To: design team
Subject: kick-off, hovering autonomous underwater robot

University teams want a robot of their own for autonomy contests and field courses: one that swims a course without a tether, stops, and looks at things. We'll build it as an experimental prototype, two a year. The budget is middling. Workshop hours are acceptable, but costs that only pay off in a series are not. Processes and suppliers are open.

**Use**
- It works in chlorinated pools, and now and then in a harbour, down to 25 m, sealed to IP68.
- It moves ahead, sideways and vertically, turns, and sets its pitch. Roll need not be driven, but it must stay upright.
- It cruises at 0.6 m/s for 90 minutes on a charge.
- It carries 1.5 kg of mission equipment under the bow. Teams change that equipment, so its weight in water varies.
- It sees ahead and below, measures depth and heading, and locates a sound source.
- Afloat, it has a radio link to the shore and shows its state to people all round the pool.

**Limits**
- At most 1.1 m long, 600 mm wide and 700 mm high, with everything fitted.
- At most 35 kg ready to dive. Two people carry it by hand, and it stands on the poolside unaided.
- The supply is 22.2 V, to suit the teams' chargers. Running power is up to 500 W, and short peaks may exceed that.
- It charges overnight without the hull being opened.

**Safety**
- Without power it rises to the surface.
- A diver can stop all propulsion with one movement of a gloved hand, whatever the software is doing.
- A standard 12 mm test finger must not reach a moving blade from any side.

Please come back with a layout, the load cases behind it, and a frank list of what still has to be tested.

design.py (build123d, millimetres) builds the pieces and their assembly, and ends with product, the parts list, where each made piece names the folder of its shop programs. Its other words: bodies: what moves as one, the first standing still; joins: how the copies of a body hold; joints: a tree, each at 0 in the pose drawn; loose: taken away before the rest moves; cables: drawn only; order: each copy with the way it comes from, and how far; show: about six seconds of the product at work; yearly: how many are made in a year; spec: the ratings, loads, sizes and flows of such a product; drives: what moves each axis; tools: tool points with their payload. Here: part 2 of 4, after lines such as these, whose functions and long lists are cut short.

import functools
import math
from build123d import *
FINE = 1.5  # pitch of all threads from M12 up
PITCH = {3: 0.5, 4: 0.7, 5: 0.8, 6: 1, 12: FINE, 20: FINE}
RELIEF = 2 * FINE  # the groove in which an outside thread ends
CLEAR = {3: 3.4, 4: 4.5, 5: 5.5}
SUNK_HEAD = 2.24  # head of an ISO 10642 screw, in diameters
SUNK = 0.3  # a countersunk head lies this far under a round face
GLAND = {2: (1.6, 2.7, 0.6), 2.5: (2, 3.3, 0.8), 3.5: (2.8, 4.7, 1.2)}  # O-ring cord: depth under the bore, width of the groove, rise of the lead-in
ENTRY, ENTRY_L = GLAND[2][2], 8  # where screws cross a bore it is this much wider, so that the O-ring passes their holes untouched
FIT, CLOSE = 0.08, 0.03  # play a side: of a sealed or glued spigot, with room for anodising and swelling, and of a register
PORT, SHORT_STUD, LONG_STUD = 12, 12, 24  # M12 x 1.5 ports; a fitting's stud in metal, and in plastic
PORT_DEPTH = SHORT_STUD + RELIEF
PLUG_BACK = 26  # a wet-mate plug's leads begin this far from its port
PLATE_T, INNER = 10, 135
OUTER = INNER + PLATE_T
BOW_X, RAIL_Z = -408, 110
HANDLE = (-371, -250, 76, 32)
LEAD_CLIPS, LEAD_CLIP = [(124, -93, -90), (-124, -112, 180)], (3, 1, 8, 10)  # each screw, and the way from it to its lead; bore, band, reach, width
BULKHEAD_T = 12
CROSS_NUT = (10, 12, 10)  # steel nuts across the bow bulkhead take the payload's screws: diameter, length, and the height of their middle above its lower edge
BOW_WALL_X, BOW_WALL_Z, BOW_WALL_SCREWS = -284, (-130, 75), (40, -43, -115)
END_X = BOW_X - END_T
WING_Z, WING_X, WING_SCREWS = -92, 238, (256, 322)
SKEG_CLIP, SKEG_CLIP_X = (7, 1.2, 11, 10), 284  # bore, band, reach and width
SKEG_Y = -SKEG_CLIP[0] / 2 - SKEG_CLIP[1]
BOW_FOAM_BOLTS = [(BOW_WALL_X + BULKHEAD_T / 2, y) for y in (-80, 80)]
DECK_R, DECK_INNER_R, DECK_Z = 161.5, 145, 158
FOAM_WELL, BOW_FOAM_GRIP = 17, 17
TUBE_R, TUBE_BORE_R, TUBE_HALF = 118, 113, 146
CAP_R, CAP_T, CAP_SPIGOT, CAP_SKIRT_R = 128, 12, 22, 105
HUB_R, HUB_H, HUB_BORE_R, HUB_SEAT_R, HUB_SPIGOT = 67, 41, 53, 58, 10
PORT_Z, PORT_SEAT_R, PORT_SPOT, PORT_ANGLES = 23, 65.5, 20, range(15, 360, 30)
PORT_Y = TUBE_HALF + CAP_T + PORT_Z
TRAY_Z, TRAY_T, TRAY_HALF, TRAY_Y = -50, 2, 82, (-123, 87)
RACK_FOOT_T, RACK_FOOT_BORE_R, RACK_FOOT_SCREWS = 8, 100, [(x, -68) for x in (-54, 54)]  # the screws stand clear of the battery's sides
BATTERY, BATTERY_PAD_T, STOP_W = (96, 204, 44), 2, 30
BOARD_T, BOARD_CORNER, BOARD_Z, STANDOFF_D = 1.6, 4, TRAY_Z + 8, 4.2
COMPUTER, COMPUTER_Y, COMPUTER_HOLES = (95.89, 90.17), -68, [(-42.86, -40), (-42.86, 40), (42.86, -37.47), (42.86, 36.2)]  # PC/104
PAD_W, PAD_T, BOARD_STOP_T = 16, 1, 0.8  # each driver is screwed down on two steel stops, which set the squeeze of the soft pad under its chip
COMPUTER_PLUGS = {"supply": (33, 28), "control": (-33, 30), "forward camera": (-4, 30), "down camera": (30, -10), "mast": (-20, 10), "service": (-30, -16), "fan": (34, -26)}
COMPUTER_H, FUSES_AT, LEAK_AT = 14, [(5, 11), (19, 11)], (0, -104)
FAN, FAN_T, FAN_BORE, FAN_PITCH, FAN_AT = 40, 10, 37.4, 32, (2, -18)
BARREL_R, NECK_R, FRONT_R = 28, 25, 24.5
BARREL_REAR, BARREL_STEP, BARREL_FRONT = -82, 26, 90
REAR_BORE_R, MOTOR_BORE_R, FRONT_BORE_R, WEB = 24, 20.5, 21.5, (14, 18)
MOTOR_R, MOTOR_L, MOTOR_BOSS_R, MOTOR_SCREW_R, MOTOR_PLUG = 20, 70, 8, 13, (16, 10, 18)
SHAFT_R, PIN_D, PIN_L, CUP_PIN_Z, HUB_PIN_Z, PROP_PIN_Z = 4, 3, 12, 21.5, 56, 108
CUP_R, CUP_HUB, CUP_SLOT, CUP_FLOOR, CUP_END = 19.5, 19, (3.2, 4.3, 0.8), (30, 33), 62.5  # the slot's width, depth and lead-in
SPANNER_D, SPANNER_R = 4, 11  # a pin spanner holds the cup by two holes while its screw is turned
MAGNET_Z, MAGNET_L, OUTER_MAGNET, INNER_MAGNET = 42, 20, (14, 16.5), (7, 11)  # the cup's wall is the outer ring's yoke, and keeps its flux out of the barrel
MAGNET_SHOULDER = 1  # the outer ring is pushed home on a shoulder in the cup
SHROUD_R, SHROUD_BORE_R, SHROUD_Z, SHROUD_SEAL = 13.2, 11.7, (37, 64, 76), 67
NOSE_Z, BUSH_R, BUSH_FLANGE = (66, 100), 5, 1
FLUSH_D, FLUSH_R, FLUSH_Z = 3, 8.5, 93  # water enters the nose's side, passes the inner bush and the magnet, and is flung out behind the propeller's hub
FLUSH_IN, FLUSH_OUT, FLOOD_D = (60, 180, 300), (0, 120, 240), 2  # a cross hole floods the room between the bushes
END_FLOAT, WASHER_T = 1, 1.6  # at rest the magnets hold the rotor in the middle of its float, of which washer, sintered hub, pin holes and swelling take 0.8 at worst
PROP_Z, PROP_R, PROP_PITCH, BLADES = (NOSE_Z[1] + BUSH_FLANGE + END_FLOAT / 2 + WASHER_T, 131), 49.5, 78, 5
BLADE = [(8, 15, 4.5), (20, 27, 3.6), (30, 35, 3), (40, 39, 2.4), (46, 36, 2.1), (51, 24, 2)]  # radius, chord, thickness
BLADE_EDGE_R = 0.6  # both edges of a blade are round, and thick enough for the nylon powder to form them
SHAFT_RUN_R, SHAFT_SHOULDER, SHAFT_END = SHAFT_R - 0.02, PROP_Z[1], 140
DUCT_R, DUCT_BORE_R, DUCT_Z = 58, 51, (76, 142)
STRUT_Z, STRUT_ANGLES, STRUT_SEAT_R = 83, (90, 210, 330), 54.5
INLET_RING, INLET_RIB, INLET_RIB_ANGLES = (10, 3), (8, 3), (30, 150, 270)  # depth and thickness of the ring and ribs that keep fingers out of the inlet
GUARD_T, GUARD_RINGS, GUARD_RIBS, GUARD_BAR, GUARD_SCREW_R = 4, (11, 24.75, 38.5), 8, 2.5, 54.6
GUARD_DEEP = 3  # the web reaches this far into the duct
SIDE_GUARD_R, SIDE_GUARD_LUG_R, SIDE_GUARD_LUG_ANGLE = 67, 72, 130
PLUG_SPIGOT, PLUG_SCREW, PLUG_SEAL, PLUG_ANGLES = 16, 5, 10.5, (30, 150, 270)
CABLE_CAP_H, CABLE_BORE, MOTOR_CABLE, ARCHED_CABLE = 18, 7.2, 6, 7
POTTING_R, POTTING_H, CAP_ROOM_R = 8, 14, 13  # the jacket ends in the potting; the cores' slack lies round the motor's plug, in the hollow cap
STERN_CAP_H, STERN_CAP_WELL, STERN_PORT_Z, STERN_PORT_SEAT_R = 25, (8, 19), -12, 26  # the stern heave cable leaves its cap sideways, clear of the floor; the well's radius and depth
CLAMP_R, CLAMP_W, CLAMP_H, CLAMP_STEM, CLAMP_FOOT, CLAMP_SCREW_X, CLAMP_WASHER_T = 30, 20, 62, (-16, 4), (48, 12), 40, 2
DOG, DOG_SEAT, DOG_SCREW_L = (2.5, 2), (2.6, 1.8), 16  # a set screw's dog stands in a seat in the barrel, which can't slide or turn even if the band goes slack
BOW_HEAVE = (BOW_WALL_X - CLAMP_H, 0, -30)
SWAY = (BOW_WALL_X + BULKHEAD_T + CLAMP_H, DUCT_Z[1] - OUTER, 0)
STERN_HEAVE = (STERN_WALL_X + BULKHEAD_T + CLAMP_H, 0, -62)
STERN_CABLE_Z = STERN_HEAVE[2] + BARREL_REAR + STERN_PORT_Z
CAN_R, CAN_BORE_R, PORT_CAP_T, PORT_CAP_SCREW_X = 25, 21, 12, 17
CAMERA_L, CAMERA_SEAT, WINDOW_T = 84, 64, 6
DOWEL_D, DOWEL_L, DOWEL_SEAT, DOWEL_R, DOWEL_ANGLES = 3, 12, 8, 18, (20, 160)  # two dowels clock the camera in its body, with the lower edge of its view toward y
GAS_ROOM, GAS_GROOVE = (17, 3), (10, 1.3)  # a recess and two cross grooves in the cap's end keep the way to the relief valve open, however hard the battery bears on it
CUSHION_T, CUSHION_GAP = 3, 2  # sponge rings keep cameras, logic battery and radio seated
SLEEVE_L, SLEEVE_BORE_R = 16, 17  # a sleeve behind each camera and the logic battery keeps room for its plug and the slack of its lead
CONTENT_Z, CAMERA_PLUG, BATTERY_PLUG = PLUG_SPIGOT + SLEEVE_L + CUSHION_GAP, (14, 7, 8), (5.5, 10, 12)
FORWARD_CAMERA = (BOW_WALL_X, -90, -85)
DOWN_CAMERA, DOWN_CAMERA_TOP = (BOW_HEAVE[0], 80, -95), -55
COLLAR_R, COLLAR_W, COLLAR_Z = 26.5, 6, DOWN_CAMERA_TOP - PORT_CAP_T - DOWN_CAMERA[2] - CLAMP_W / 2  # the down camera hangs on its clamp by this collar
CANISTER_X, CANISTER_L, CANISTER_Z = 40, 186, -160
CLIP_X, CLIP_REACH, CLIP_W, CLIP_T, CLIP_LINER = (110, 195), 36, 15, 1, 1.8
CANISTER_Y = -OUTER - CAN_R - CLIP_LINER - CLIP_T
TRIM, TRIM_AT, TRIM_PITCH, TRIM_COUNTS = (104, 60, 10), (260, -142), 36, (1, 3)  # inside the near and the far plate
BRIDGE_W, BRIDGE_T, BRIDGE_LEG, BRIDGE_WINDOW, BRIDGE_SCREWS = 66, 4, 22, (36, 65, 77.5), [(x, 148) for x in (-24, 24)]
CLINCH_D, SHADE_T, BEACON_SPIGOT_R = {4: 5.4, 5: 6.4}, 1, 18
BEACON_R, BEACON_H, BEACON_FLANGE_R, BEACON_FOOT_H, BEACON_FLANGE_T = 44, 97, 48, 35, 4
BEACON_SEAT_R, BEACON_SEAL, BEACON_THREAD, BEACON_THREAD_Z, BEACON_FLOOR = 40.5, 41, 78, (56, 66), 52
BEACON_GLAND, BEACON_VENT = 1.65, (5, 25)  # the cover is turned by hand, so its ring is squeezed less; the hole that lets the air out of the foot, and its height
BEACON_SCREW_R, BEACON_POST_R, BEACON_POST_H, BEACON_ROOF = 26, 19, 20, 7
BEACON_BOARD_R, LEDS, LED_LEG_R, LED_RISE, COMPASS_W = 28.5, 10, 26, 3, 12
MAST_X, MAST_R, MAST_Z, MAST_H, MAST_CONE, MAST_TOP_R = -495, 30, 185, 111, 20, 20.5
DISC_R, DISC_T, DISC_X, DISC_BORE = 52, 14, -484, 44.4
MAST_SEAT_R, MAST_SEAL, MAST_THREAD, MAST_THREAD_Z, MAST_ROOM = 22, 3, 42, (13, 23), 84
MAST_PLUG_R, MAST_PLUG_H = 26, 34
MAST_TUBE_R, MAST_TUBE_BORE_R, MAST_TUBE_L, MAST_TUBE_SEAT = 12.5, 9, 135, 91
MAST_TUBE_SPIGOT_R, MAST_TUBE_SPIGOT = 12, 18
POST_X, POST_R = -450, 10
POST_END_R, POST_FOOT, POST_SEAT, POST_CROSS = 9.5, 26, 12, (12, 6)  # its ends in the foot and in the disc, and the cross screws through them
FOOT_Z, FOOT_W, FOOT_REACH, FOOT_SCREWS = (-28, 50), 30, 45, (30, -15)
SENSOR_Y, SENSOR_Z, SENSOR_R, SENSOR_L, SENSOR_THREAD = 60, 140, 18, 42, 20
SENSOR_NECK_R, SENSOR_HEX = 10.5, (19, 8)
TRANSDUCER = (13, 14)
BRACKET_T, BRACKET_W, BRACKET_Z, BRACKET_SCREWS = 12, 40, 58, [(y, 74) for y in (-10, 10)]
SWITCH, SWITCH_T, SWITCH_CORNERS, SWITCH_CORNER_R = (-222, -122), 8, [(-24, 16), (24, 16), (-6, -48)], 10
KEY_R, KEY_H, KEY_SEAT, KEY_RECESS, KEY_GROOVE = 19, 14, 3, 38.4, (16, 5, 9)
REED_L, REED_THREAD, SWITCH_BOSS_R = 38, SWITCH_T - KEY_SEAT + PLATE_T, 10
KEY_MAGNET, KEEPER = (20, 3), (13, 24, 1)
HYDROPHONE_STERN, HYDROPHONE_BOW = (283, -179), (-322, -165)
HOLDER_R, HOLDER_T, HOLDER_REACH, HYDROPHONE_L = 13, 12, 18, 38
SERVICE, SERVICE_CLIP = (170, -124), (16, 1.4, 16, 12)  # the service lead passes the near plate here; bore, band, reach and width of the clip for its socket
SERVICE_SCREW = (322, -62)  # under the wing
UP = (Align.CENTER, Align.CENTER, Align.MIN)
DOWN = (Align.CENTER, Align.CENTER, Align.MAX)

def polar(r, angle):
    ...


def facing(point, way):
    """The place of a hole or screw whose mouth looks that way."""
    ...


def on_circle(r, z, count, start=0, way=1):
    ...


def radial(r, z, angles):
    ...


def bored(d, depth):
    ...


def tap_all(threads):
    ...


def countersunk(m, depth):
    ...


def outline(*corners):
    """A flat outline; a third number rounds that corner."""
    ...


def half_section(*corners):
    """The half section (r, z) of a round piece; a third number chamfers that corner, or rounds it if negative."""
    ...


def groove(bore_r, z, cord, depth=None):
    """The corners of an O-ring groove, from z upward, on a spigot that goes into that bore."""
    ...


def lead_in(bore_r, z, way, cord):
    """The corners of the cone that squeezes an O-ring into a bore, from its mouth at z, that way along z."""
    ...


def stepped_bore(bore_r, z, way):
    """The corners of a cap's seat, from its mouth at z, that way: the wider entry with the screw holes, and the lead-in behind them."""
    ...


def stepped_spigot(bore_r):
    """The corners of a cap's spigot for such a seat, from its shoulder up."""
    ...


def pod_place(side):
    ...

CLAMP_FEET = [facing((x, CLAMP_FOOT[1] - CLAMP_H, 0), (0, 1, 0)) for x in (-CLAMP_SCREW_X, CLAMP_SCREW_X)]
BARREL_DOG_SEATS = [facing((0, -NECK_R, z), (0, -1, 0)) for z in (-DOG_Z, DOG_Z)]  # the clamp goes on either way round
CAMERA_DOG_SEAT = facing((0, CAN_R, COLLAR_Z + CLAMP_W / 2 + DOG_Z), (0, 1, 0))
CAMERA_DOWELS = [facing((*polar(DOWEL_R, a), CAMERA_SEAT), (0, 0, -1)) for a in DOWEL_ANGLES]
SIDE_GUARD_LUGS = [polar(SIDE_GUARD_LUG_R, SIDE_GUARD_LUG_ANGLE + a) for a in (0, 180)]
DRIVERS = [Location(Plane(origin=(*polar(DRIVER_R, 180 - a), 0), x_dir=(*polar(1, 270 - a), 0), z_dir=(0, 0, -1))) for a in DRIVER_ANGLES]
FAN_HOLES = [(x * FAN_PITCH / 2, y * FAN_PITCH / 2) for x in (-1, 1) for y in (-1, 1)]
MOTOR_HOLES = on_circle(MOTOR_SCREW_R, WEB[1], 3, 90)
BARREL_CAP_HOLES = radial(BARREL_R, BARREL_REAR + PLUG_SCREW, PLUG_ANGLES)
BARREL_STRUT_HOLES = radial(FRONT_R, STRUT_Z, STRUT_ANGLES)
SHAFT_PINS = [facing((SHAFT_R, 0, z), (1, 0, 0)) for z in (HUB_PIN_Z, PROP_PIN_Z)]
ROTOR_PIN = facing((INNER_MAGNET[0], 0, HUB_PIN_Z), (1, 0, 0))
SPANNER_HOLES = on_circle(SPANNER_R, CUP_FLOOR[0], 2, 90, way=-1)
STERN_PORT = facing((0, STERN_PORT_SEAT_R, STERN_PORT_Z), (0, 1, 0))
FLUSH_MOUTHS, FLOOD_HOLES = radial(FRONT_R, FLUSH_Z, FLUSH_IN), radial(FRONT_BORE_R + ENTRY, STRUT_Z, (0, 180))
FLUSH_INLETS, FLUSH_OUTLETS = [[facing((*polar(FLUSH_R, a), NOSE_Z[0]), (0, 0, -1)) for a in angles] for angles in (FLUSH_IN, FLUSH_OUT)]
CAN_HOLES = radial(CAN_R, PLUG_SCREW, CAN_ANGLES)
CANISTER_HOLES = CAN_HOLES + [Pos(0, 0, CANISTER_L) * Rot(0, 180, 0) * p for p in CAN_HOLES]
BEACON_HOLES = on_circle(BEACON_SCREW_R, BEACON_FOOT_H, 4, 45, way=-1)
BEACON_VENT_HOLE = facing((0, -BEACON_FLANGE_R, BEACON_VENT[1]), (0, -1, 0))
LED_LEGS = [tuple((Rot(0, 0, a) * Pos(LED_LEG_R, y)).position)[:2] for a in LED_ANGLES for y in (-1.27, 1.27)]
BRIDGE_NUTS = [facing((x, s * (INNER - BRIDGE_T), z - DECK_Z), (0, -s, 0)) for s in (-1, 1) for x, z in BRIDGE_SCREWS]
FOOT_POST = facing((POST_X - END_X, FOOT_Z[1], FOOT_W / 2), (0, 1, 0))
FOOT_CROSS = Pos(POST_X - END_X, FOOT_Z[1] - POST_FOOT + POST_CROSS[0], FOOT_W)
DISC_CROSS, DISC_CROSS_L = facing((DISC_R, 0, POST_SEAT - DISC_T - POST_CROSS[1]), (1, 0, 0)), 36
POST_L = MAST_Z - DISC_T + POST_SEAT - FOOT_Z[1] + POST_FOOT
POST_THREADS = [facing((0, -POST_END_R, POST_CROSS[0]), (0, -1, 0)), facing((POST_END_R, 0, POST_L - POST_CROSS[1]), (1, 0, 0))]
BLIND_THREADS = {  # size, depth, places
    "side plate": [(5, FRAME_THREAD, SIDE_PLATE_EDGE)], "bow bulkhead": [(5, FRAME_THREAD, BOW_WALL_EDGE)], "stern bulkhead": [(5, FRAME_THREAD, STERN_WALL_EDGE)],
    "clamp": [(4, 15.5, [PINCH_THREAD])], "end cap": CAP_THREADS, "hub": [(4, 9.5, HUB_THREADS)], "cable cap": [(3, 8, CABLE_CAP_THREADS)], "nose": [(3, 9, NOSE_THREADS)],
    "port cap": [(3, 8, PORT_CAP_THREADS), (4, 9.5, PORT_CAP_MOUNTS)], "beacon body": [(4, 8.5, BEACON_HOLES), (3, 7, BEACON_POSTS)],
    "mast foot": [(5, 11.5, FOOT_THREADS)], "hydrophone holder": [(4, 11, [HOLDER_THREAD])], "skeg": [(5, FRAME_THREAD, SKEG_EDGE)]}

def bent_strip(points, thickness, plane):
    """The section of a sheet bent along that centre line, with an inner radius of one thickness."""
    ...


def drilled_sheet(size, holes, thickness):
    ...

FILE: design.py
# Thruster
def make_barrel():
    shoulder = -CLAMP_W / 2
    with BuildPart() as barrel:
        revolve(half_section(*stepped_bore(REAR_BORE_R, BARREL_REAR, 1)[::-1], (BARREL_R, BARREL_REAR, 0.5), (BARREL_R, shoulder, 0.5), (NECK_R, shoulder), (NECK_R, BARREL_STEP),
                             (FRONT_R, BARREL_STEP + 0.5), (FRONT_R, BARREL_FRONT, 0.5), (FRONT_BORE_R + ENTRY, BARREL_FRONT, 0.5), *lead_in(FRONT_BORE_R, SHROUD_Z[2], -1, 2),
                             (FRONT_BORE_R, SHROUD_Z[1]), (MOTOR_BORE_R, SHROUD_Z[1]), (MOTOR_BORE_R, WEB[1]),
                             (MOTOR_BOSS_R, WEB[1]), (MOTOR_BOSS_R, WEB[0], 0.3), (MOTOR_BORE_R, WEB[0]), (MOTOR_BORE_R, shoulder - 4), (REAR_BORE_R, shoulder - 10)))
        with Locations(*MOTOR_HOLES):
            bored(CLEAR[3], WEB[1] - WEB[0])
        with Locations(*BARREL_CAP_HOLES):
            countersunk(3, 5)
        with Locations(*BARREL_STRUT_HOLES):
            bored(CLEAR[3], 4)
        with Locations(*BARREL_DOG_SEATS):
            bored(*DOG_SEAT)
    return barrel.part


def make_cable_cap():
    bore = CABLE_BORE / 2
    with BuildPart() as cap:
        revolve(half_section((bore, -CABLE_CAP_H, 0.5), (10, -CABLE_CAP_H), (BARREL_R, -12, -9), (BARREL_R, 0, 0.5), *stepped_spigot(REAR_BORE_R),
                             (CAP_ROOM_R, PLUG_SPIGOT, 1), (CAP_ROOM_R, 0), (POTTING_R, 0), (POTTING_R, -POTTING_H), (bore, -POTTING_H)))
        tap_all(BLIND_THREADS["cable cap"])
    return cap.part


def make_stern_cable_cap():
    well, depth = STERN_CAP_WELL
    with BuildPart() as cap:
        revolve(half_section((0, -STERN_CAP_H), (BARREL_R, -STERN_CAP_H, 1.5), (BARREL_R, 0, 0.5), *stepped_spigot(REAR_BORE_R),
                             (CAP_ROOM_R, PLUG_SPIGOT, 1), (CAP_ROOM_R, 0), (well, 0), (well, -depth), (0, -depth)))
        with Locations(STERN_PORT):
            Cylinder(PORT_SPOT / 2, BARREL_R, align=UP, mode=Mode.SUBTRACT)
            bored(PORT, STERN_PORT_SEAT_R)
        tap_all(BLIND_THREADS["cable cap"])
    return cap.part


def make_drive_cup():
    seat, shoulder, bore = OUTER_MAGNET[1] + FIT, OUTER_MAGNET[1] - MAGNET_SHOULDER, SHAFT_R + CLOSE / 2
    with BuildPart() as cup:
        revolve(half_section((bore, CUP_HUB, 0.4), (8, CUP_HUB, 0.5), (8, CUP_FLOOR[0]), (CUP_R, CUP_FLOOR[0], 0.5), (CUP_R, CUP_END, 0.3), (seat, CUP_END, 0.4), (seat, MAGNET_Z),
                             (shoulder, MAGNET_Z), (shoulder, CUP_FLOOR[1]), (CLEAR[4] / 2, CUP_FLOOR[1]), (CLEAR[4] / 2, CUP_FLOOR[0]), (bore, CUP_FLOOR[0])))
        half, depth, lead = CUP_SLOT[0] / 2, *CUP_SLOT[1:]
        with BuildSketch(Plane.YZ), Locations((0, CUP_HUB)):
            Polygon((-half - lead, 0), (half + lead, 0), (half, lead), (half, depth), (-half, depth), (-half, lead), align=None)
        extrude(amount=CUP_R, both=True, mode=Mode.SUBTRACT)
        with Locations(*SPANNER_HOLES):
            bored(SPANNER_D, CUP_FLOOR[1] - CUP_FLOOR[0])
    return cup.part


def make_shroud():
    z0, z1, z2 = SHROUD_Z
    with BuildPart() as shroud:
        revolve(half_section((0, z0), (SHROUD_R, z0, 0.6), (SHROUD_R, z1), (FRONT_BORE_R - FIT, z1, 0.3), *groove(FRONT_BORE_R, SHROUD_SEAL, 2), (FRONT_BORE_R - FIT, z2, 0.5),
                             (SHROUD_BORE_R, z2, 0.5), (SHROUD_BORE_R, z0 + 2), (0, z0 + 2)))
    return shroud.part


def make_nose():
    pilot, spigot = SHROUD_BORE_R - FIT, FRONT_BORE_R + ENTRY - FIT
    with BuildPart() as nose:
        revolve(half_section((BUSH_R, NOSE_Z[0], 0.3), (pilot, NOSE_Z[0], 0.6), (pilot, SHROUD_Z[2]), (spigot, SHROUD_Z[2], 0.8), (spigot, BARREL_FRONT), (FRONT_R, BARREL_FRONT),
                             (FRONT_R, FLUSH_Z + 4, -3), (13, NOSE_Z[1]), (BUSH_R, NOSE_Z[1], 0.3)))
        with Locations(*FLUSH_MOUTHS):
            bored(FLUSH_D, FRONT_R - FLUSH_R)
        with Locations(*FLUSH_INLETS):
            bored(FLUSH_D, FLUSH_Z + 2 - NOSE_Z[0])
        with Locations(*FLUSH_OUTLETS):
            bored(FLUSH_D, NOSE_Z[1] - NOSE_Z[0])
        with Locations(*FLOOD_HOLES):
            bored(FLOOD_D, FRONT_BORE_R)
        tap_all(BLIND_THREADS["nose"])
    return nose.part


def make_rotor_hub():
    seat, collar, end = INNER_MAGNET[0] - FIT, MAGNET_Z + MAGNET_L, NOSE_Z[0] - BUSH_FLANGE - END_FLOAT / 2
    with BuildPart() as hub:
        revolve(half_section((SHAFT_R, MAGNET_Z, 0.3), (seat, MAGNET_Z, 0.5), (seat, collar), (9, collar, 0.3), (9, end, 0.3), (SHAFT_R, end, 0.4)))
        with Locations(ROTOR_PIN):
            bored(PIN_D, 2 * INNER_MAGNET[0])
    return hub.part


def make_propeller_shaft():
    with BuildPart() as shaft:
        revolve(half_section((0, MAGNET_Z), (SHAFT_RUN_R, MAGNET_Z, 0.5), (SHAFT_RUN_R, SHAFT_SHOULDER), (2.3, SHAFT_SHOULDER), (2.3, SHAFT_SHOULDER + 2), (3, SHAFT_SHOULDER + 2),
                             (3, SHAFT_END, 0.7), (0, SHAFT_END)))
        with Locations(*SHAFT_PINS):
            bored(PIN_D, 2 * SHAFT_R)
    return shaft.part


def blade_section(chord, thickness):
    """Two arcs that run into a round edge at each end, so that the blade works alike both ways."""
    centre = chord / 2 - BLADE_EDGE_R
    slope = 2 * math.atan((thickness / 2 - BLADE_EDGE_R) / centre)
    x, y = centre + BLADE_EDGE_R * math.sin(slope), BLADE_EDGE_R * math.cos(slope)
    with BuildSketch() as sketch:
        with BuildLine():
            for s in (1, -1):
                ThreePointArc((s * x, s * y), (0, s * thickness / 2), (-s * x, s * y))
                ThreePointArc((-s * x, s * y), (-s * chord / 2, 0), (-s * x, -s * y))
        make_face()
    return sketch.sketch


def propeller(hand):
    z0, z1 = PROP_Z
    with BuildPart() as blade:
        for r, chord, thickness in BLADE:
            with BuildSketch(Plane(origin=(r, 0, (z0 + z1) / 2), x_dir=(0, 1, 0), z_dir=(1, 0, 0))):
                add(blade_section(chord, thickness), rotation=hand * math.degrees(math.atan(PROP_PITCH / (2 * math.pi * r))))
        loft()
        Cylinder(PROP_R, 2 * z1, align=UP, mode=Mode.INTERSECT)
    with BuildPart() as screw:
        revolve(half_section((0, z0), (13, z0, 0.5), (13, z1 - 5, -10), (8, z1), (0, z1)))
        with PolarLocations(0, BLADES):
            add(blade.part)
        Hole(SHAFT_R + 0.15)  # the pin drives it; nut and washer seat on the shaft's shoulder, and leave it its end float
        with Locations((0, 0, PROP_PIN_Z + PIN_D / 2 + END_FLOAT + 1)):
            Box(PIN_L + 1, PIN_D + 0.5, PIN_L, align=DOWN, mode=Mode.SUBTRACT)
    return screw.part


def make_right_propeller():
    return propeller(1)


def make_left_propeller():
    return propeller(-1)


def make_duct():
    z0, z1 = DUCT_Z
    collar = FRONT_R + 0.15
    with BuildPart() as duct:
        revolve(half_section((DUCT_R - 4, z0, -1.2), (DUCT_R, z0, -2), (DUCT_R, z1, 0.5), (DUCT_BORE_R, z1, 0.5), (DUCT_BORE_R, z0 + 12, -30)))
        revolve(half_section((collar, z0, 0.6), (BARREL_R, z0, -2), (BARREL_R, BARREL_FRONT, -2), (collar, BARREL_FRONT)))
        with Locations(*radial(collar + 1, STRUT_Z, STRUT_ANGLES)):
            Cylinder(4, DUCT_R - collar - 2, align=UP)
        with BuildSketch(Plane.XZ), Locations(((BARREL_R + DUCT_BORE_R) / 2, STRUT_Z)):
            SlotOverall(*INLET_RING, rotation=90)
        revolve()
        with BuildSketch(*[Plane(origin=(*polar(collar + 1, a), STRUT_Z), x_dir=(0, 0, 1), z_dir=(*polar(1, a), 0)) for a in INLET_RIB_ANGLES]):
            SlotOverall(*INLET_RIB)
        extrude(amount=DUCT_R - collar - 3)
        with Locations(*radial(DUCT_R, STRUT_Z, STRUT_ANGLES)):
            bored(6, DUCT_R - STRUT_SEAT_R)
            bored(CLEAR[3], DUCT_R - FRONT_R + 1)
        with Locations(*on_circle(GUARD_SCREW_R, z1, 3, 30)):
            bored(2.3, 11)
    return duct.part


def guard_web():
    """Rings and ribs that leave no opening wider than 12, but the middle one, in which the propeller's cap nut turns."""
    with BuildSketch() as web:
        for r in GUARD_RINGS[::-1]:
            Circle(r + GUARD_BAR / 2)
            Circle(r - GUARD_BAR / 2, mode=Mode.SUBTRACT)
        with PolarLocations((GUARD_RINGS[0] + DUCT_BORE_R + 1) / 2, GUARD_RIBS):
            Rectangle(DUCT_BORE_R + 1 - GUARD_RINGS[0], GUARD_BAR)
    with BuildPart() as bars:
        extrude(web.sketch, -GUARD_DEEP)
        Cylinder(DUCT_BORE_R - 0.5, GUARD_DEEP, align=DOWN, mode=Mode.INTERSECT)
        extrude(web.sketch, GUARD_T)
    return bars.part


def make_guard():
    with BuildPart() as guard:
        revolve(half_section((DUCT_BORE_R, 0), (DUCT_R, 0, 0.5), (DUCT_R, GUARD_T, -1.2), (DUCT_BORE_R, GUARD_T)))
        add(guard_web())
        with Locations(*on_circle(GUARD_SCREW_R, GUARD_T, 3, 30)):
            bored(3.2, GUARD_T)
    return guard.part


def make_side_guard():
    with BuildPart() as guard:
        with BuildSketch():
            Circle(SIDE_GUARD_R)
            with Locations(*SIDE_GUARD_LUGS):
                Circle(7)
                Circle(CLEAR[4] / 2, mode=Mode.SUBTRACT)
            Circle(DUCT_BORE_R, mode=Mode.SUBTRACT)
        extrude(amount=GUARD_T)
        add(guard_web())
    return guard.part


# Cameras and canister
def make_port_cap():
    room, floor = GAS_ROOM[0], PLUG_SPIGOT - GAS_ROOM[1]
    with BuildPart() as cap:
        revolve(half_section((PORT / 2, -PORT_CAP_T), (CAN_R, -PORT_CAP_T, 1.5), (CAN_R, 0, 0.5), *stepped_spigot(CAN_BORE_R), (room, PLUG_SPIGOT), (room, floor), (PORT / 2, floor)))
        with Locations((0, 0, PLUG_SPIGOT)), PolarLocations(0, 2, angular_range=180):
            Box(2 * CAN_R, *GAS_GROOVE, align=DOWN, mode=Mode.SUBTRACT)
        tap_all(BLIND_THREADS["port cap"])
    return cap.part


def make_spacer_sleeve():
    outside = CAN_BORE_R - 0.2
    with BuildPart() as sleeve:
        revolve(half_section((SLEEVE_BORE_R, 0, 0.5), (outside, 0, 0.5), (outside, SLEEVE_L, 0.5), (SLEEVE_BORE_R, SLEEVE_L, 0.5)))
    return sleeve.part


def make_camera_body():
    with BuildPart() as body:
        revolve(half_section(*stepped_bore(CAN_BORE_R, 0, 1)[::-1], (CAN_R, 0, 0.5), (CAN_R, COLLAR_Z - COLLAR_W), (COLLAR_R, COLLAR_Z - COLLAR_W, 0.5), (COLLAR_R, COLLAR_Z, 0.3), (CAN_R, COLLAR_Z),
                             (CAN_R, CAMERA_L, 2.5), (CAN_BORE_R, CAMERA_L, 0.3), (CAN_BORE_R, CAMERA_L - WINDOW_T), (15, CAMERA_L - WINDOW_T), (15, CAMERA_SEAT), (CAN_BORE_R, CAMERA_SEAT)))
        with Locations(*CAN_HOLES):
            countersunk(3, 5)
        with Locations(*CAMERA_DOWELS):
            bored(DOWEL_D, DOWEL_SEAT)
        with Locations(CAMERA_DOG_SEAT):
            bored(*DOG_SEAT)
    return body.part


def make_camera_window():
    r = CAN_BORE_R - 0.5  # room for an elastic polyurethane bond; the water presses it onto its seat
    with BuildPart() as window:
        revolve(half_section((0, 0), (r, 0, 0.5), (r, WINDOW_T, 0.3), (0, WINDOW_T)))
    return window.part


def make_canister():
    with BuildPart() as tube:
        revolve(half_section(*stepped_bore(CAN_BORE_R, 0, 1)[::-1], (CAN_R, 0, 0.5), (CAN_R, CANISTER_L, 0.5), *stepped_bore(CAN_BORE_R, CANISTER_L, -1)))
        with Locations(*CANISTER_HOLES):
            countersunk(3, 5)
    return tube.part


def make_trim_weight():
    length, height, thickness = TRIM
    with BuildPart() as weight:
        with BuildSketch():
            RectangleRounded(length, height, 6)
            with GridLocations(TRIM_PITCH, 0, 2, 1):
                Circle(CLEAR[5] / 2, mode=Mode.SUBTRACT)
        extrude(amount=thickness)
    return weight.part


# Beacon
def make_bridge():
    side, top, low = INNER - BRIDGE_T / 2, BRIDGE_T / 2, BRIDGE_T - BRIDGE_LEG
    width, length, at = BRIDGE_WINDOW
    with BuildPart() as bridge:
        extrude(bent_strip([(-side, low), (-side, top), (side, top), (side, low)], BRIDGE_T, Plane.YZ), BRIDGE_W / 2, both=True)
        with BuildSketch():
            with Locations((0, -at), (0, at)):
                RectangleRounded(width, length, 5)
            Circle(BEACON_SPIGOT_R + 0.25)
            with PolarLocations(BEACON_SCREW_R, 4, 45):
                Circle(CLEAR[4] / 2)
        extrude(amount=BRIDGE_T, mode=Mode.SUBTRACT)
        with Locations(*BRIDGE_NUTS):
            bored(CLINCH_D[5], BRIDGE_T)  # for a self-clinching nut M5
    return bridge.part


def make_beacon_foot():
    with BuildPart() as foot:
        revolve(half_section((15, -BRIDGE_T, 1), (BEACON_SPIGOT_R, -BRIDGE_T, 0.5), (BEACON_SPIGOT_R, 0),  # the spigot lines the cable's hole in the bridge
                             (BRIDGE_W / 2, 0, 0.5), (BRIDGE_W / 2, 17, -18), (BEACON_FLANGE_R, BEACON_FOOT_H - 4), (BEACON_FLANGE_R, BEACON_FOOT_H, 0.6), (15, BEACON_FOOT_H, 0.5)))
        with Locations(*BEACON_HOLES):
            Cylinder(CLEAR[4] / 2, BEACON_FOOT_H, align=UP, mode=Mode.SUBTRACT)
        with Locations(BEACON_VENT_HOLE):
            bored(BEACON_VENT[0], BEACON_FLANGE_R)
    return foot.part


def make_beacon_body():
    flange, seat, (z0, z1), crest = BEACON_FOOT_H + BEACON_FLANGE_T, BEACON_SEAT_R - FIT, BEACON_THREAD_Z, BEACON_THREAD / 2
    with BuildPart() as body:
        revolve(half_section((PORT / 2, BEACON_FOOT_H), (BEACON_FLANGE_R, BEACON_FOOT_H, 0.6), (BEACON_FLANGE_R, flange, 0.6), (seat, flange), *groove(BEACON_SEAT_R, BEACON_SEAL, 2, BEACON_GLAND),
                             (seat, z0 - RELIEF, 0.8), (crest - 1.2, z0 - RELIEF), (crest - 1.2, z0), (crest, z0), (crest, z1, 1), (34, z1, 0.5), (34, BEACON_FLOOR), (PORT / 2, BEACON_FLOOR)))
        tap_all(BLIND_THREADS["beacon body"])
    return body.part


def make_beacon_cover():
    rim, roof, (z0, z1), crest = BEACON_FOOT_H + BEACON_FLANGE_T, BEACON_H - BEACON_ROOF, BEACON_THREAD_Z, BEACON_THREAD / 2
    with BuildPart() as cover:
        revolve(half_section(*lead_in(BEACON_SEAT_R, rim, 1, 2)[::-1], (BEACON_R, rim, 0.4), (BEACON_R, BEACON_H, 1), (0, BEACON_H), (0, roof), (crest - FINE / 2, roof), (crest - FINE / 2, z1 + 2),
                             (crest, z1 + 2), (crest, z0 - 1), (BEACON_SEAT_R, z0 - 2.5)))
    return cover.part


def make_beacon_shade():
    with BuildPart() as shade:
        Cylinder(BEACON_THREAD / 2 - 1.5, SHADE_T, align=UP)
    return shade.part

def make_beacon_board():
    with BuildPart() as board:
        with BuildSketch():
            Circle(BEACON_BOARD_R)
            with PolarLocations(BEACON_POST_R, 3):
                Circle(3.2 / 2, mode=Mode.SUBTRACT)
            with Locations(*LED_LEGS):
                Circle(0.9 / 2, mode=Mode.SUBTRACT)
        extrude(amount=BOARD_T)
    return board.part


# Mast
def make_mast_foot():
    low, high = FOOT_Z
    with BuildPart() as foot:
        extrude(outline((0, low), (0, high), (-FOOT_REACH, high, 4), (-FOOT_REACH, high - 30, 6), (-22, high - 38, 8), (-22, low + 22, 8), (-FOOT_REACH, low + 16, 5), (-FOOT_REACH, low, 5)), FOOT_W)
        tap_all(BLIND_THREADS["mast foot"])
        with Locations(FOOT_POST):
            bored(2 * POST_END_R, POST_FOOT)
        with Locations(FOOT_CROSS):
            bored(CLEAR[5], FOOT_W)
    return foot.part


def make_mast_post():
    end, low, high = POST_END_R - CLOSE, POST_FOOT, POST_L - POST_SEAT
    with BuildPart() as post:
        revolve(half_section((0, 0), (end, 0, 0.6), (end, low), (POST_R, low), (POST_R, high), (end, high), (end, POST_L, 0.6), (0, POST_L)))
        with Locations(*POST_THREADS):
            bored(5, 2 * POST_END_R)
    return post.part


def make_mast_disc():
    with BuildPart() as disc:
        revolve(half_section((0, -DISC_T), (DISC_R, -DISC_T, 1.5), (DISC_R, 0, 1.5), (0, 0)))
        with Locations((MAST_X - DISC_X, 0)):
            bored(DISC_BORE, DISC_T)
        with Locations(DISC_CROSS):
            bored(CLEAR[5], DISC_CROSS_L)
        with Locations((POST_X - DISC_X, 0, POST_SEAT - DISC_T)):
            bored(2 * POST_END_R, POST_SEAT)
    return disc.part


def make_mast_plug():
    low, seat, (z0, z1), crest = -DISC_T - MAST_PLUG_H, MAST_SEAT_R - FIT, MAST_THREAD_Z, MAST_THREAD / 2
    with BuildPart() as plug:
        revolve(half_section((PORT / 2, low), (MAST_PLUG_R, low, 3), (MAST_PLUG_R, -DISC_T, 0.5), (seat, -DISC_T), *groove(MAST_SEAT_R, MAST_SEAL, 2), (seat, z0 - RELIEF, 0.5), (crest - 1.2, z0 - RELIEF),
                             (crest - 1.2, z0), (crest, z0), (crest, z1, 1), (15, z1, 0.5), (15, low + LONG_STUD), (PORT / 2, low + LONG_STUD)))
    return plug.part


def make_mast_body():
    (z0, z1), crest = MAST_THREAD_Z, MAST_THREAD / 2
    with BuildPart() as body:
        revolve(half_section(*lead_in(MAST_SEAT_R, 0, 1, 2)[::-1], (MAST_R, 0, 0.6), (MAST_R, MAST_H - MAST_CONE, -6), (MAST_TOP_R, MAST_H), (MAST_TOP_R - 2.5, MAST_H), (MAST_TOP_R - 2.5, MAST_H - 3),
                             (MAST_TUBE_SPIGOT_R, MAST_H - 3, 0.5), (MAST_TUBE_SPIGOT_R, MAST_TUBE_SEAT), (MAST_TUBE_BORE_R, MAST_TUBE_SEAT), (MAST_TUBE_BORE_R, MAST_ROOM), (crest - FINE / 2, MAST_ROOM), (crest - FINE / 2, z1 + 2),
                             (crest, z1 + 2), (crest, z0 - 1), (MAST_SEAT_R, z0 - 2)))
    return body.part


def make_mast_tube():
    spigot, roof = MAST_TUBE_SPIGOT_R - FIT, MAST_TUBE_L - 8
    with BuildPart() as tube:
        revolve(half_section((MAST_TUBE_BORE_R, 0, 0.4), (spigot, 0, 0.6), (spigot, MAST_TUBE_SPIGOT), (MAST_TUBE_R, MAST_TUBE_SPIGOT), (MAST_TUBE_R, MAST_TUBE_L, -5), (0, MAST_TUBE_L),
                             (0, roof), (MAST_TUBE_BORE_R, roof)))
    return tube.part


# Sensors and kill switch
def make_sensor_bracket():
    half, top = BRACKET_W / 2, SENSOR_Z + BRACKET_W / 2
    with BuildPart() as bracket:
        with BuildSketch():
            add(outline((-half, BRACKET_Z, 4), (half, BRACKET_Z, 4), (half, top + 10, 3), (half - 14, top + 10, 3), (half - 14, top, 4), (-half, top, 14)))
            for d, places in ((5, BRACKET_SCREWS), (SENSOR_THREAD, [(0, SENSOR_Z)])):
                with Locations(*places):
                    Circle(d / 2, mode=Mode.SUBTRACT)
        extrude(amount=BRACKET_T)
    return bracket.part


def make_sensor_body():
    crest, core, seat, floor = SENSOR_THREAD / 2, (PORT - PITCH[PORT]) / 2, TRANSDUCER[0] / 2 + 0.05, TRANSDUCER[1] - BRACKET_T
    with BuildPart() as body:
        revolve(half_section((seat, -BRACKET_T, 0.3), (crest, -BRACKET_T, 1), (crest, -RELIEF), (crest - 1.2, -RELIEF), (crest - 1.2, 0), (SENSOR_R, 0, 0.6), (SENSOR_R, 16, -6), (SENSOR_NECK_R, SENSOR_L - 10, -4),
                             (SENSOR_NECK_R, SENSOR_L, 0.5), (PORT / 2, SENSOR_L), (PORT / 2, SENSOR_L - PORT_DEPTH), (core, SENSOR_L - PORT_DEPTH), (core, floor), (seat, floor)))
        flats, length = SENSOR_HEX
        with BuildSketch(Plane.XY.offset(SENSOR_L)):
            Circle(SENSOR_R)
            RegularPolygon(flats / 2, 6, major_radius=False, mode=Mode.SUBTRACT)
        extrude(amount=-length, mode=Mode.SUBTRACT)
    return body.part


def make_switch_plate():
    with BuildPart() as plate:
        with BuildSketch():
            Polygon(*SWITCH_CORNERS, align=None)
            offset(amount=SWITCH_CORNER_R)
        extrude(amount=SWITCH_T)
        Cylinder(SWITCH_BOSS_R, PLATE_T, align=DOWN)
        with Locations((0, 0, SWITCH_T)):
            bored(KEY_RECESS, KEY_SEAT)
            bored(KEEPER[1] + 0.4, KEY_SEAT + KEEPER[2])
            bored(PORT, SWITCH_T + PLATE_T)
        with Locations(*[(x, y, SWITCH_T) for x, y in SWITCH_CORNERS]):
            bored(CLEAR[4], SWITCH_T)
    return plate.part


def make_keeper():
    return make_ring(*KEEPER)


def make_kill_key():
    seat, depth, (root, z0, z1) = KEY_MAGNET[0] / 2 + FIT, KEY_MAGNET[1], KEY_GROOVE
    with BuildPart() as key:
        revolve(half_section((seat, 0, 0.3), (KEY_R, 0, 0.6), (KEY_R, z0, 0.4), (root, z0), (root, z1), (KEY_R, z1, 0.4), (KEY_R, KEY_H, -3), (0, KEY_H), (0, depth), (seat, depth)))
    return key.part


def make_hydrophone_holder():
    with BuildPart() as holder:
        extrude(outline((-HOLDER_R, -HOLDER_REACH, 1), (HOLDER_R, -HOLDER_REACH, 1), (HOLDER_R, HOLDER_R, HOLDER_R - 0.5), (-HOLDER_R, HOLDER_R, HOLDER_R - 0.5)), HOLDER_T)
        with Locations((0, 0, HOLDER_T)):
            bored(6, HOLDER_T)
        tap_all(BLIND_THREADS["hydrophone holder"])
    return holder.part


# Standard parts and bought units
def turned(*corners):
    with BuildPart() as part:
        revolve(half_section(*corners))
    return part.part


@functools.cache
def make_screw(kind, m, length):
    """ISO 4762 cap, ISO 7380 button and ISO 10642 countersunk screws."""
    key, tip = {3: 2, 4: 2.5, 5: 3, 6: 4}[m], [(0, -length), (m / 2, -length, 0.12 * m)]
    if kind == "ISO4762":
        key, top, head = m - 1 if m > 3 else 2.5, m, {3: 5.5, 4: 7, 5: 8.5, 6: 10}[m] / 2
        corners = [(m / 2, 0), (head, 0), (head, top, 0.1 * m)]
    elif kind == "ISO7380":
        top, head = 0.55 * m, {3: 5.7, 4: 7.6, 5: 9.5, 6: 10.5}[m] / 2
        corners = [(m / 2, 0), (head, 0), (head, 0.08 * m), (0.72 * head, 0.4 * m, -0.7 * m), (0.4 * head, top)]
    else:
        top, head = 0, SUNK_HEAD * m / 2
        corners = [(m / 2, m / 2 - head), (head, 0)]
    with BuildPart() as screw:
        revolve(half_section(*tip, *corners, (0, top)))
        with BuildSketch(Plane.XY.offset(top)):
            RegularPolygon(key / 2, 6, major_radius=False)
        extrude(amount=-0.35 * m, mode=Mode.SUBTRACT)
    return screw.part


def make_tapping_screw():
    return turned((0, -13), (0.3, -13), (1.45, -10.7), (1.45, 0), (2.75, 0), (2.75, 2.4, -1.2), (0, 2.4))


def make_dog_screw():
    """ISO 4028, M4."""
    d, length = DOG
    with BuildPart() as screw:
        revolve(half_section((0, -DOG_SCREW_L), (d / 2, -DOG_SCREW_L, 0.2), (d / 2, length - DOG_SCREW_L), (2, length - DOG_SCREW_L, 0.4), (2, 0, 0.4), (0, 0)))
        with BuildSketch():
            RegularPolygon(2 / 2, 6, major_radius=False)
        extrude(amount=-2.5, mode=Mode.SUBTRACT)
    return screw.part


def make_dowel():
    """ISO 2338."""
    return turned((0, 0), (DOWEL_D / 2, 0, 0.3), (DOWEL_D / 2, DOWEL_L, 0.3), (0, DOWEL_L))


def make_ring(bore, outside, height):
    with BuildPart() as ring:
        Cylinder(outside / 2, height, align=UP)
        Cylinder(bore / 2, height, align=UP, mode=Mode.SUBTRACT)
    return ring.part


def make_o_ring(root, cord):
    """As it lies stretched on the root of its groove."""
    with BuildPart() as ring:
        Torus((root + cord) / 2, cord / 2)
    return ring.part


def make_nut(m, flats, height, collar=0):
    with BuildPart() as nut:
        with BuildSketch():
            RegularPolygon(flats / 2, 6, major_radius=False)
        extrude(amount=height)
        if collar:
            revolve(half_section((0, height), (flats / 2 - 0.3, height), (flats / 2 - 0.3, collar, -1), (0, collar)))
        Hole(m / 2)
    return nut.part


def make_cap_nut():
    """DIN 986, M6."""
    with BuildPart() as nut:
        add(make_nut(6, 10, 4.5))
        revolve(half_section((3, 4.5), (4.7, 4.5), (4.7, 10.5, -4), (0, 10.5), (0, 8.4), (3, 8.4)))
    return nut.part


def make_clinch_nut(m, body):
    return turned((m / 2, -0.9), (CLINCH_D[m] / 2, -0.9), (CLINCH_D[m] / 2, 0), (body / 2, 0), (body / 2, 2), (m / 2, 2))


def make_cross_nut():
    """M5, with its thread along z and its length along y."""
    with BuildPart() as nut:
        Cylinder(CROSS_NUT[0] / 2, CROSS_NUT[1], rotation=(90, 0, 0))
        Hole(5 / 2)
    return nut.part


def make_beacon_post():
    with BuildPart() as post:
        with BuildSketch():
            RegularPolygon(5.5 / 2, 6, major_radius=False)
        extrude(amount=BEACON_POST_H)
        Cylinder(1.5, 6, align=DOWN)
        with Locations((0, 0, BEACON_POST_H)):
            bored(3, 8)
    return post.part


def make_pin():
    """ISO 8752, as it sits in its hole."""
    with BuildPart() as pin:
        revolve(half_section((PIN_D / 2 - 0.6, 0), (PIN_D / 2, 0, 0.3), (PIN_D / 2, PIN_L, 0.3), (PIN_D / 2 - 0.6, PIN_L)))
        with Locations((0, -PIN_D / 2)):
            Box(0.36, PIN_D, PIN_L, align=UP, mode=Mode.SUBTRACT)
    return pin.part


def make_bush():
    return turned((SHAFT_R, -9), (BUSH_R, -9, 0.5), (BUSH_R, 0), (7.5, 0), (7.5, BUSH_FLANGE), (SHAFT_R, BUSH_FLANGE, 0.3))


def make_motor():
    with BuildPart() as motor:
        revolve(half_section((0, -MOTOR_L), (MOTOR_R, -MOTOR_L, 1), (MOTOR_R, 0, 0.5), (MOTOR_BOSS_R - CLOSE, 0), (MOTOR_BOSS_R - CLOSE, 2, 0.3), (SHAFT_R + CLOSE, 2), (SHAFT_R + CLOSE, 6 - MOTOR_L), (0, 6 - MOTOR_L)))
        with Locations(*on_circle(MOTOR_SCREW_R, 0, 3, 90)):
            bored(3, 7)
        with Locations((0, 0, -MOTOR_L)):
            Box(*MOTOR_PLUG, align=DOWN)  # its eight-way socket, with the cable's plug latched in
    return motor.part


def make_motor_shaft():  # ordered with its cross hole and end thread
    end = CUP_FLOOR[0] - WEB[0]
    with BuildPart() as shaft:
        revolve(half_section((0, 6.1 - MOTOR_L), (SHAFT_R - 0.01, 6.1 - MOTOR_L), (SHAFT_R - 0.01, end, 0.4), (0, end)))
        with Locations((0, 0, end)):
            bored(4, 6.2)
        with Locations(facing((SHAFT_R, 0, CUP_PIN_Z - WEB[0]), (1, 0, 0))):
            bored(PIN_D, 2 * SHAFT_R)
    return shaft.part


def port_stud(stud, bore=CABLE_BORE):
    """The M12 stud and collar that all port fittings have."""
    return [(bore / 2, -stud), (PORT / 2, -stud, 0.6), (PORT / 2, 0), (9, 0), (9, 6, 1)]


def make_booted_fitting(stud):
    return turned(*port_stud(stud), (7.5, 6), (7, 16), (5, 24, -0.6), (CABLE_BORE / 2, 24))


def make_closed_fitting(stud):
    return turned(*port_stud(stud, 0), (7, 6), (7, 12), (8.5, 12, 0.6), (8.5, 22, 1.5), (5.5, 24), (5, 28), (6.5, 28, 0.5), (6.5, 32, -1.5), (0, 32))


def make_relief_valve():  # its poppet is left out
    with BuildPart() as valve:
        add(make_closed_fitting(LONG_STUD))
        bored(CABLE_BORE, LONG_STUD)
    return valve.part


def make_socket(stud):
    return turned(*port_stud(stud), (8, 6), (8, 26, 0.8), (0, 26), (0, 0), (CABLE_BORE / 2, 0))


def make_vent_plug():
    return turned((0, 26), (6, 26), (6, 30), (5, 30), (5, 32), (6.5, 32, 0.5), (6.5, 44, 1), (0, 44))


def make_wet_socket(stud):
    return turned(*port_stud(stud), (7, 6), (7, 20, 0.6), (0, 20), (0, 0), (CABLE_BORE / 2, 0))


def locking_sleeve():
    """The M14 x 1 sleeve that holds a plug on its wet-mate socket; it turns, and the plug doesn't."""
    return [(0, 20), (7, 20), (7, 12), (8.5, 12, 0.6)]


def make_closed_plug():
    return turned(*locking_sleeve(), (8.5, 22, 1.5), (5.5, 24), (5, 28), (6.5, 28, 0.5), (6.5, 32, -1.5), (0, 32))


def make_splice():
    """A plug, in whose long sleeve the leads of two hydrophones and of the logic battery come together."""
    return turned(*locking_sleeve(), (8.5, 22, 1), (6, 24), (5.5, 88, -1), (CABLE_BORE / 2, 88), (CABLE_BORE / 2, PLUG_BACK), (0, PLUG_BACK))


def make_battery_plug():
    return turned(*locking_sleeve(), (8.5, 26, 1), (5.5, 36, -0.6), (CABLE_BORE / 2, 36), (CABLE_BORE / 2, PLUG_BACK), (0, PLUG_BACK))


def make_service_socket():
    """Moulded onto its lead, with its cap on; the clip goes round its waist."""
    waist = SERVICE_CLIP[0] / 2
    return turned((0, -14), (3, -14), (3, -40), (4.5, -40, 0.6), (waist, -18), (waist, 10), (9, 10, 0.5), (9, 32, 1.5), (0, 32))


def make_anode():
    """It wastes away in place of the housing, which has stainless screws in it."""
    return turned((0, 26), (8, 26), (8, 20), (10, 20), (10, 26), (13, 31), (13, 62, -3), (0, 62))


def make_mast_connector():
    return turned(*port_stud(LONG_STUD), (10.5, 6, 1), (10.5, 40, -8), (8, 62), (6, 84, -1), (CABLE_BORE / 2, 84))


def make_reed_switch():
    return turned((0, -REED_L), (PORT / 2, -REED_L, 0.8), (PORT / 2, -REED_THREAD - 5), (9.5, -REED_THREAD - 5, 0.5), (9.5, -REED_THREAD), (PORT / 2, -REED_THREAD), (PORT / 2, -0.5, 0.3), (0, -0.5))


def make_key_magnet():
    d, height = KEY_MAGNET
    return turned((0, 0), (d / 2, 0, 0.2), (d / 2, height, 0.2), (0, height))


def make_hydrophone():
    return turned((0, -HOLDER_T), (3, -HOLDER_T, 0.5), (3, 0), (9, 0, 0.5), (9, HYDROPHONE_L - 10, -5), (3, HYDROPHONE_L), (0, HYDROPHONE_L))


def make_transducer():
    d, length = TRANSDUCER
    return turned((0, 2), (1.5, 2), (1.5, 0), (d / 2, 0), (d / 2, length), (0, length))


def make_camera():
    length, lens = CAMERA_SEAT - CONTENT_Z, CAMERA_L - WINDOW_T - CONTENT_Z - 2
    with BuildPart() as camera:
        add(turned((0, 0), (CAN_BORE_R - 0.2, 0, 1), (CAN_BORE_R - 0.2, length, 0.5), (13, length), (13, lens, 1), (9, lens), (9, lens - 2), (0, lens - 2)))
        Box(*CAMERA_PLUG, align=DOWN)
        with Locations(*[(*polar(DOWEL_R, a), length) for a in DOWEL_ANGLES]):
            bored(DOWEL_D + 0.2, DOWEL_L - DOWEL_SEAT + 1)
    return camera.part


def make_logic_battery():
    length = CANISTER_L - PLUG_SPIGOT - CONTENT_Z
    with BuildPart() as battery:
        add(turned((0, 0), (CAN_BORE_R - 0.3, 0, 1), (CAN_BORE_R - 0.3, length, 1), (0, length)))
        Box(*BATTERY_PLUG, align=DOWN)
    return battery.part


def make_radio():
    length, top = MAST_ROOM - MAST_THREAD_Z[1] - CUSHION_GAP, MAST_TUBE_SEAT + MAST_TUBE_L - MAST_THREAD_Z[1] - 16
    return turned((0, 0), (20, 0, 1), (20, length, 1), (5, length), (5, length + 20), (2.5, length + 24), (2.5, top, -2), (0, top))


def make_thruster_battery():
    with BuildPart() as battery:
        Box(*BATTERY, align=DOWN)
        fillet(battery.edges(), 4)
    return battery.part


def make_computer():  # PC/104 outline
    with BuildPart() as computer:
        add(drilled_sheet(COMPUTER, COMPUTER_HOLES, BOARD_T))
        with Locations((*FAN_AT, BOARD_T)):
            Box(FAN, FAN, 3, align=UP)
            with GridLocations(3.4, 0, 7, 1):
                Box(1.2, FAN, COMPUTER_H - BOARD_T, align=UP)
            with Locations(*FAN_HOLES):
                Box(FAN - FAN_PITCH, FAN - FAN_PITCH, COMPUTER_H - BOARD_T, align=UP)
        with Locations((*FAN_AT, COMPUTER_H)), Locations(*FAN_HOLES):
            bored(3, 8)
        with Locations(*[(x, y, BOARD_T) for x, y in COMPUTER_PLUGS.values()]):
            Box(12, 10, COMPUTER_H - BOARD_T - 4, align=UP)
    return computer.part


def make_fan():  # frame and rotor as one piece
    hub = 10.5
    with BuildPart() as fan:
        with BuildSketch():
            RectangleRounded(FAN, FAN, 3.4)
            Circle(FAN_BORE / 2, mode=Mode.SUBTRACT)
            with Locations(*FAN_HOLES):
                Circle(3.5 / 2, mode=Mode.SUBTRACT)
        extrude(amount=FAN_T)
        Cylinder(hub, FAN_T - 0.5, align=UP)
        with PolarLocations((hub + FAN_BORE / 2) / 2, 3):
            Box(FAN_BORE / 2 - hub + 1, 3.8, 2, align=UP)
        with Locations((0, 0, 6)), PolarLocations(hub + 3.2, 7):
            Box(8, 9, 0.8, rotation=(35, 0, 0))
    return fan.part


def make_leak_probe():
    with BuildPart() as probe:
        Box(30, 10, BOARD_T, align=UP)
        Hole(3.2 / 2)
    return probe.part


def make_compass():
    with BuildPart() as compass:
        Box(COMPASS_W, COMPASS_W, 2.6, align=UP)
    return compass.part


def make_led():
    """A 5 mm lamp that looks along x, its legs bent down into the board."""
    start = BEACON_BOARD_R - LED_LEG_R + 0.1
    with BuildPart() as led:
        with Locations(facing((start, 0, LED_RISE), (1, 0, 0))):
            add(turned((0, 0), (2.9, 0), (2.9, 1), (2.5, 1), (2.5, 8.6, -2.4), (0, 8.6)))
        with Locations((0, -1.27, LED_RISE), (0, 1.27, LED_RISE)):
            Cylinder(0.4, LED_RISE + BOARD_T + 1, align=DOWN)
            with Locations((start / 2 - 0.25, 0)):
                Box(start + 0.5, 1, 0.5)
    return led.part


def make_p_clip():  # band and rubber liner as one closed ring
    r = CAN_R + CLIP_LINER + CLIP_T
    with BuildPart() as clip:
        with BuildSketch(Plane.XZ):
            with Locations((0, r)):
                Circle(r)
            Rectangle(CLIP_REACH + 8, 2 * CLIP_T, align=Align.MIN)
            with Locations((0, r)):
                Circle(CAN_R, mode=Mode.SUBTRACT)
        extrude(amount=CLIP_W / 2, both=True)
        with Locations((CLIP_REACH, 0, 2 * CLIP_T)):
            bored(5.3, 2 * CLIP_T)
    return clip.part


def make_nylon_clip(bore, band, reach, width, m):  # its band as one closed ring
    r = bore / 2 + band
    with BuildPart() as clip:
        with BuildSketch(Plane.XZ):
            with Locations((0, r)):
                Circle(r)
            Rectangle(reach + m + 1, 2 * band, align=Align.MIN)
            with Locations((0, r)):
                Circle(bore / 2, mode=Mode.SUBTRACT)
        extrude(amount=width / 2, both=True)
        with Locations((reach, 0, 2 * band)):
            bored(m + 0.3, 2 * band)
    return clip.part


def make_cable_tie():
    rail = RAIL_Z - HANDLE[2] - HANDLE[3] / 2
    with BuildPart() as tie:
        with BuildSketch(Plane.YZ):
            with Locations((0, 4 - rail / 2)):
                RectangleRounded(PLATE_T + 2.6, rail + 10.6, 1.3)
                Rectangle(PLATE_T, rail + 8, mode=Mode.SUBTRACT)
        extrude(amount=2.4, both=True)
        with Locations((0, PLATE_T / 2 + 3.5, 4 - rail)):
            Box(7.9, 5.6, 8)
    return tie.part


# Where each copy stands
def xz(x, y, z, side=-1):
    """A place whose z looks toward that side, y up."""
    return Location(Plane(origin=(x, y, z), x_dir=(-side, 0, 0), z_dir=(0, side, 0)))


def yz(x):
    return Location(Plane.YZ.offset(x))


def placed(origin, x, z):
    return Location(Plane(origin=origin, x_dir=x, z_dir=z))


def each(hosts, *places):
    return [host * place for host in hosts for place in places]


def lift(z):
    return Pos(0, 0, z)


def seal(z, cord):
    return lift(z + GLAND[cord][1] / 2)


def sunk(places):
    return [p * lift(-SUNK) for p in places]


def port(side, angle):
    x, z = polar(PORT_SEAT_R, angle)
    return facing((x, side * PORT_Y, z), (x, 0, z))


NEAR, FAR = -1, 1
FLIP = Rot(0, 180, 0)
THRUSTERS = {"bow heave": placed(BOW_HEAVE, (0, 1, 0), (0, 0, 1)), "sway": placed(SWAY, (0, 0, -1), (0, -1, 0)), "stern heave": placed(STERN_HEAVE, (0, -1, 0), (0, 0, 1)),
             "near pod": pod_place(NEAR), "far pod": pod_place(FAR)}
UNITS = list(THRUSTERS.values())
GUARDED = [UNITS[k] for k in (0, 2, 3, 4)]
PROPELLERS = ["Right propeller-1", "Right propeller-2", "Left propeller-1", "Right propeller-3", "Left propeller-2"]
POTTED, STERN_CAP = [UNITS[k] for k in (0, 1, 3, 4)], UNITS[2] * lift(BARREL_REAR)
CLAMPS = [*UNITS[:3], UNITS[3] * FLIP, UNITS[4], placed(DOWN_CAMERA, (0, -1, 0), (0, 0, -1))]
WALL_FEET = [c * foot for c in (*CLAMPS[:3], CLAMPS[5]) for foot in CLAMP_FEET]
PLATES = [xz(0, -INNER, 0), xz(0, OUTER, 0)]
CAPS = [xz(0, s * TUBE_HALF, 0, s) for s in (NEAR, FAR)]
HUBS = each(CAPS, lift(CAP_T))
COVERS = each(HUBS, lift(HUB_H))
TUBE = xz(0, 0, 0)
DRIVER_PLACES = each([CAPS[1]], *[d * lift(BOARD_STOP_T) for d in DRIVERS])
RACK_FOOT = xz(0, TRAY_Y[0] + TRAY_T + RACK_FOOT_T, 0)
LEAK_PROBE = RACK_FOOT * Pos(*LEAK_AT) * FLIP
CAMERAS = [placed(FORWARD_CAMERA, (0, 1, 0), (-1, 0, 0)) * lift(PORT_CAP_T), placed((*DOWN_CAMERA[:2], DOWN_CAMERA_TOP), (0, 1, 0), (0, 0, -1)) * lift(PORT_CAP_T)]
CANISTER = placed((CANISTER_X, CANISTER_Y, CANISTER_Z), (0, 1, 0), (1, 0, 0))
PORT_CAPS = [*CAMERAS, CANISTER, CANISTER * lift(CANISTER_L) * FLIP]
PORT_MOUTHS = each(PORT_CAPS, lift(-PORT_CAP_T) * FLIP)
BEACON = lift(DECK_Z + BRIDGE_T)
BEACON_BOARD = BEACON * lift(BEACON_FLOOR + BEACON_POST_H)
MAST = Pos(MAST_X, 0, MAST_Z)
RADIO = MAST * lift(MAST_THREAD_Z[1] + CUSHION_GAP)
CONTENTS = each(PORT_CAPS[:3], lift(CONTENT_Z))
COOLER = Pos(FAN_AT[0], COMPUTER_Y + FAN_AT[1], BOARD_Z + COMPUTER_H)
BOW_TRIM = placed((BOW_WALL_X + BULKHEAD_T / 2, 0, BOW_WALL_Z[0]), (0, 1, 0), (0, 0, -1))
SERVICE_SEAT = placed((*SERVICE_SCREW, WING_Z - PLATE_T), (0, 1, 0), (0, 0, -1)) * Pos(-SERVICE_CLIP[2], 0)
SERVICE_SOCKET = SERVICE_SEAT * facing((0, 0, SERVICE_CLIP[0] / 2 + SERVICE_CLIP[1]), (0, 1, 0))
LEAD_SEATS = [xz(x, -OUTER, z) * Rot(0, 0, way + 180) * Pos(-LEAD_CLIP[2], 0) for x, z, way in LEAD_CLIPS]
SKEG_SEAT = placed((SKEG_CLIP_X, SKEG_Y, STERN_CABLE_Z), (0, 0, 1), (0, 1, 0))
SENSOR = placed((END_X, SENSOR_Y, SENSOR_Z), (0, 1, 0), (1, 0, 0))
SWITCH_PLATE = xz(SWITCH[0], -OUTER, SWITCH[1])
KEY = SWITCH_PLATE * lift(SWITCH_T - KEY_SEAT)
HOLDERS = [Pos(x, y + way * HOLDER_REACH, z - HOLDER_T / 2) * Rot(0, 0, 90 - 90 * way) for (x, z), y, way in ((HYDROPHONE_STERN, -OUTER, -1), (HYDROPHONE_STERN, OUTER, 1), (HYDROPHONE_BOW, -INNER, 1))]
SIDE_GUARDS = [xz(SWAY[0], -OUTER, SWAY[2]), xz(SWAY[0], OUTER, SWAY[2]) * Rot(0, 0, 2 * SIDE_GUARD_LUG_ANGLE) * Rot(180, 0, 0)]
FOAM_SEATS = [Pos(x, y, BOW_WALL_Z[1] + BOW_FOAM_GRIP) for x, y in BOW_FOAM_BOLTS]
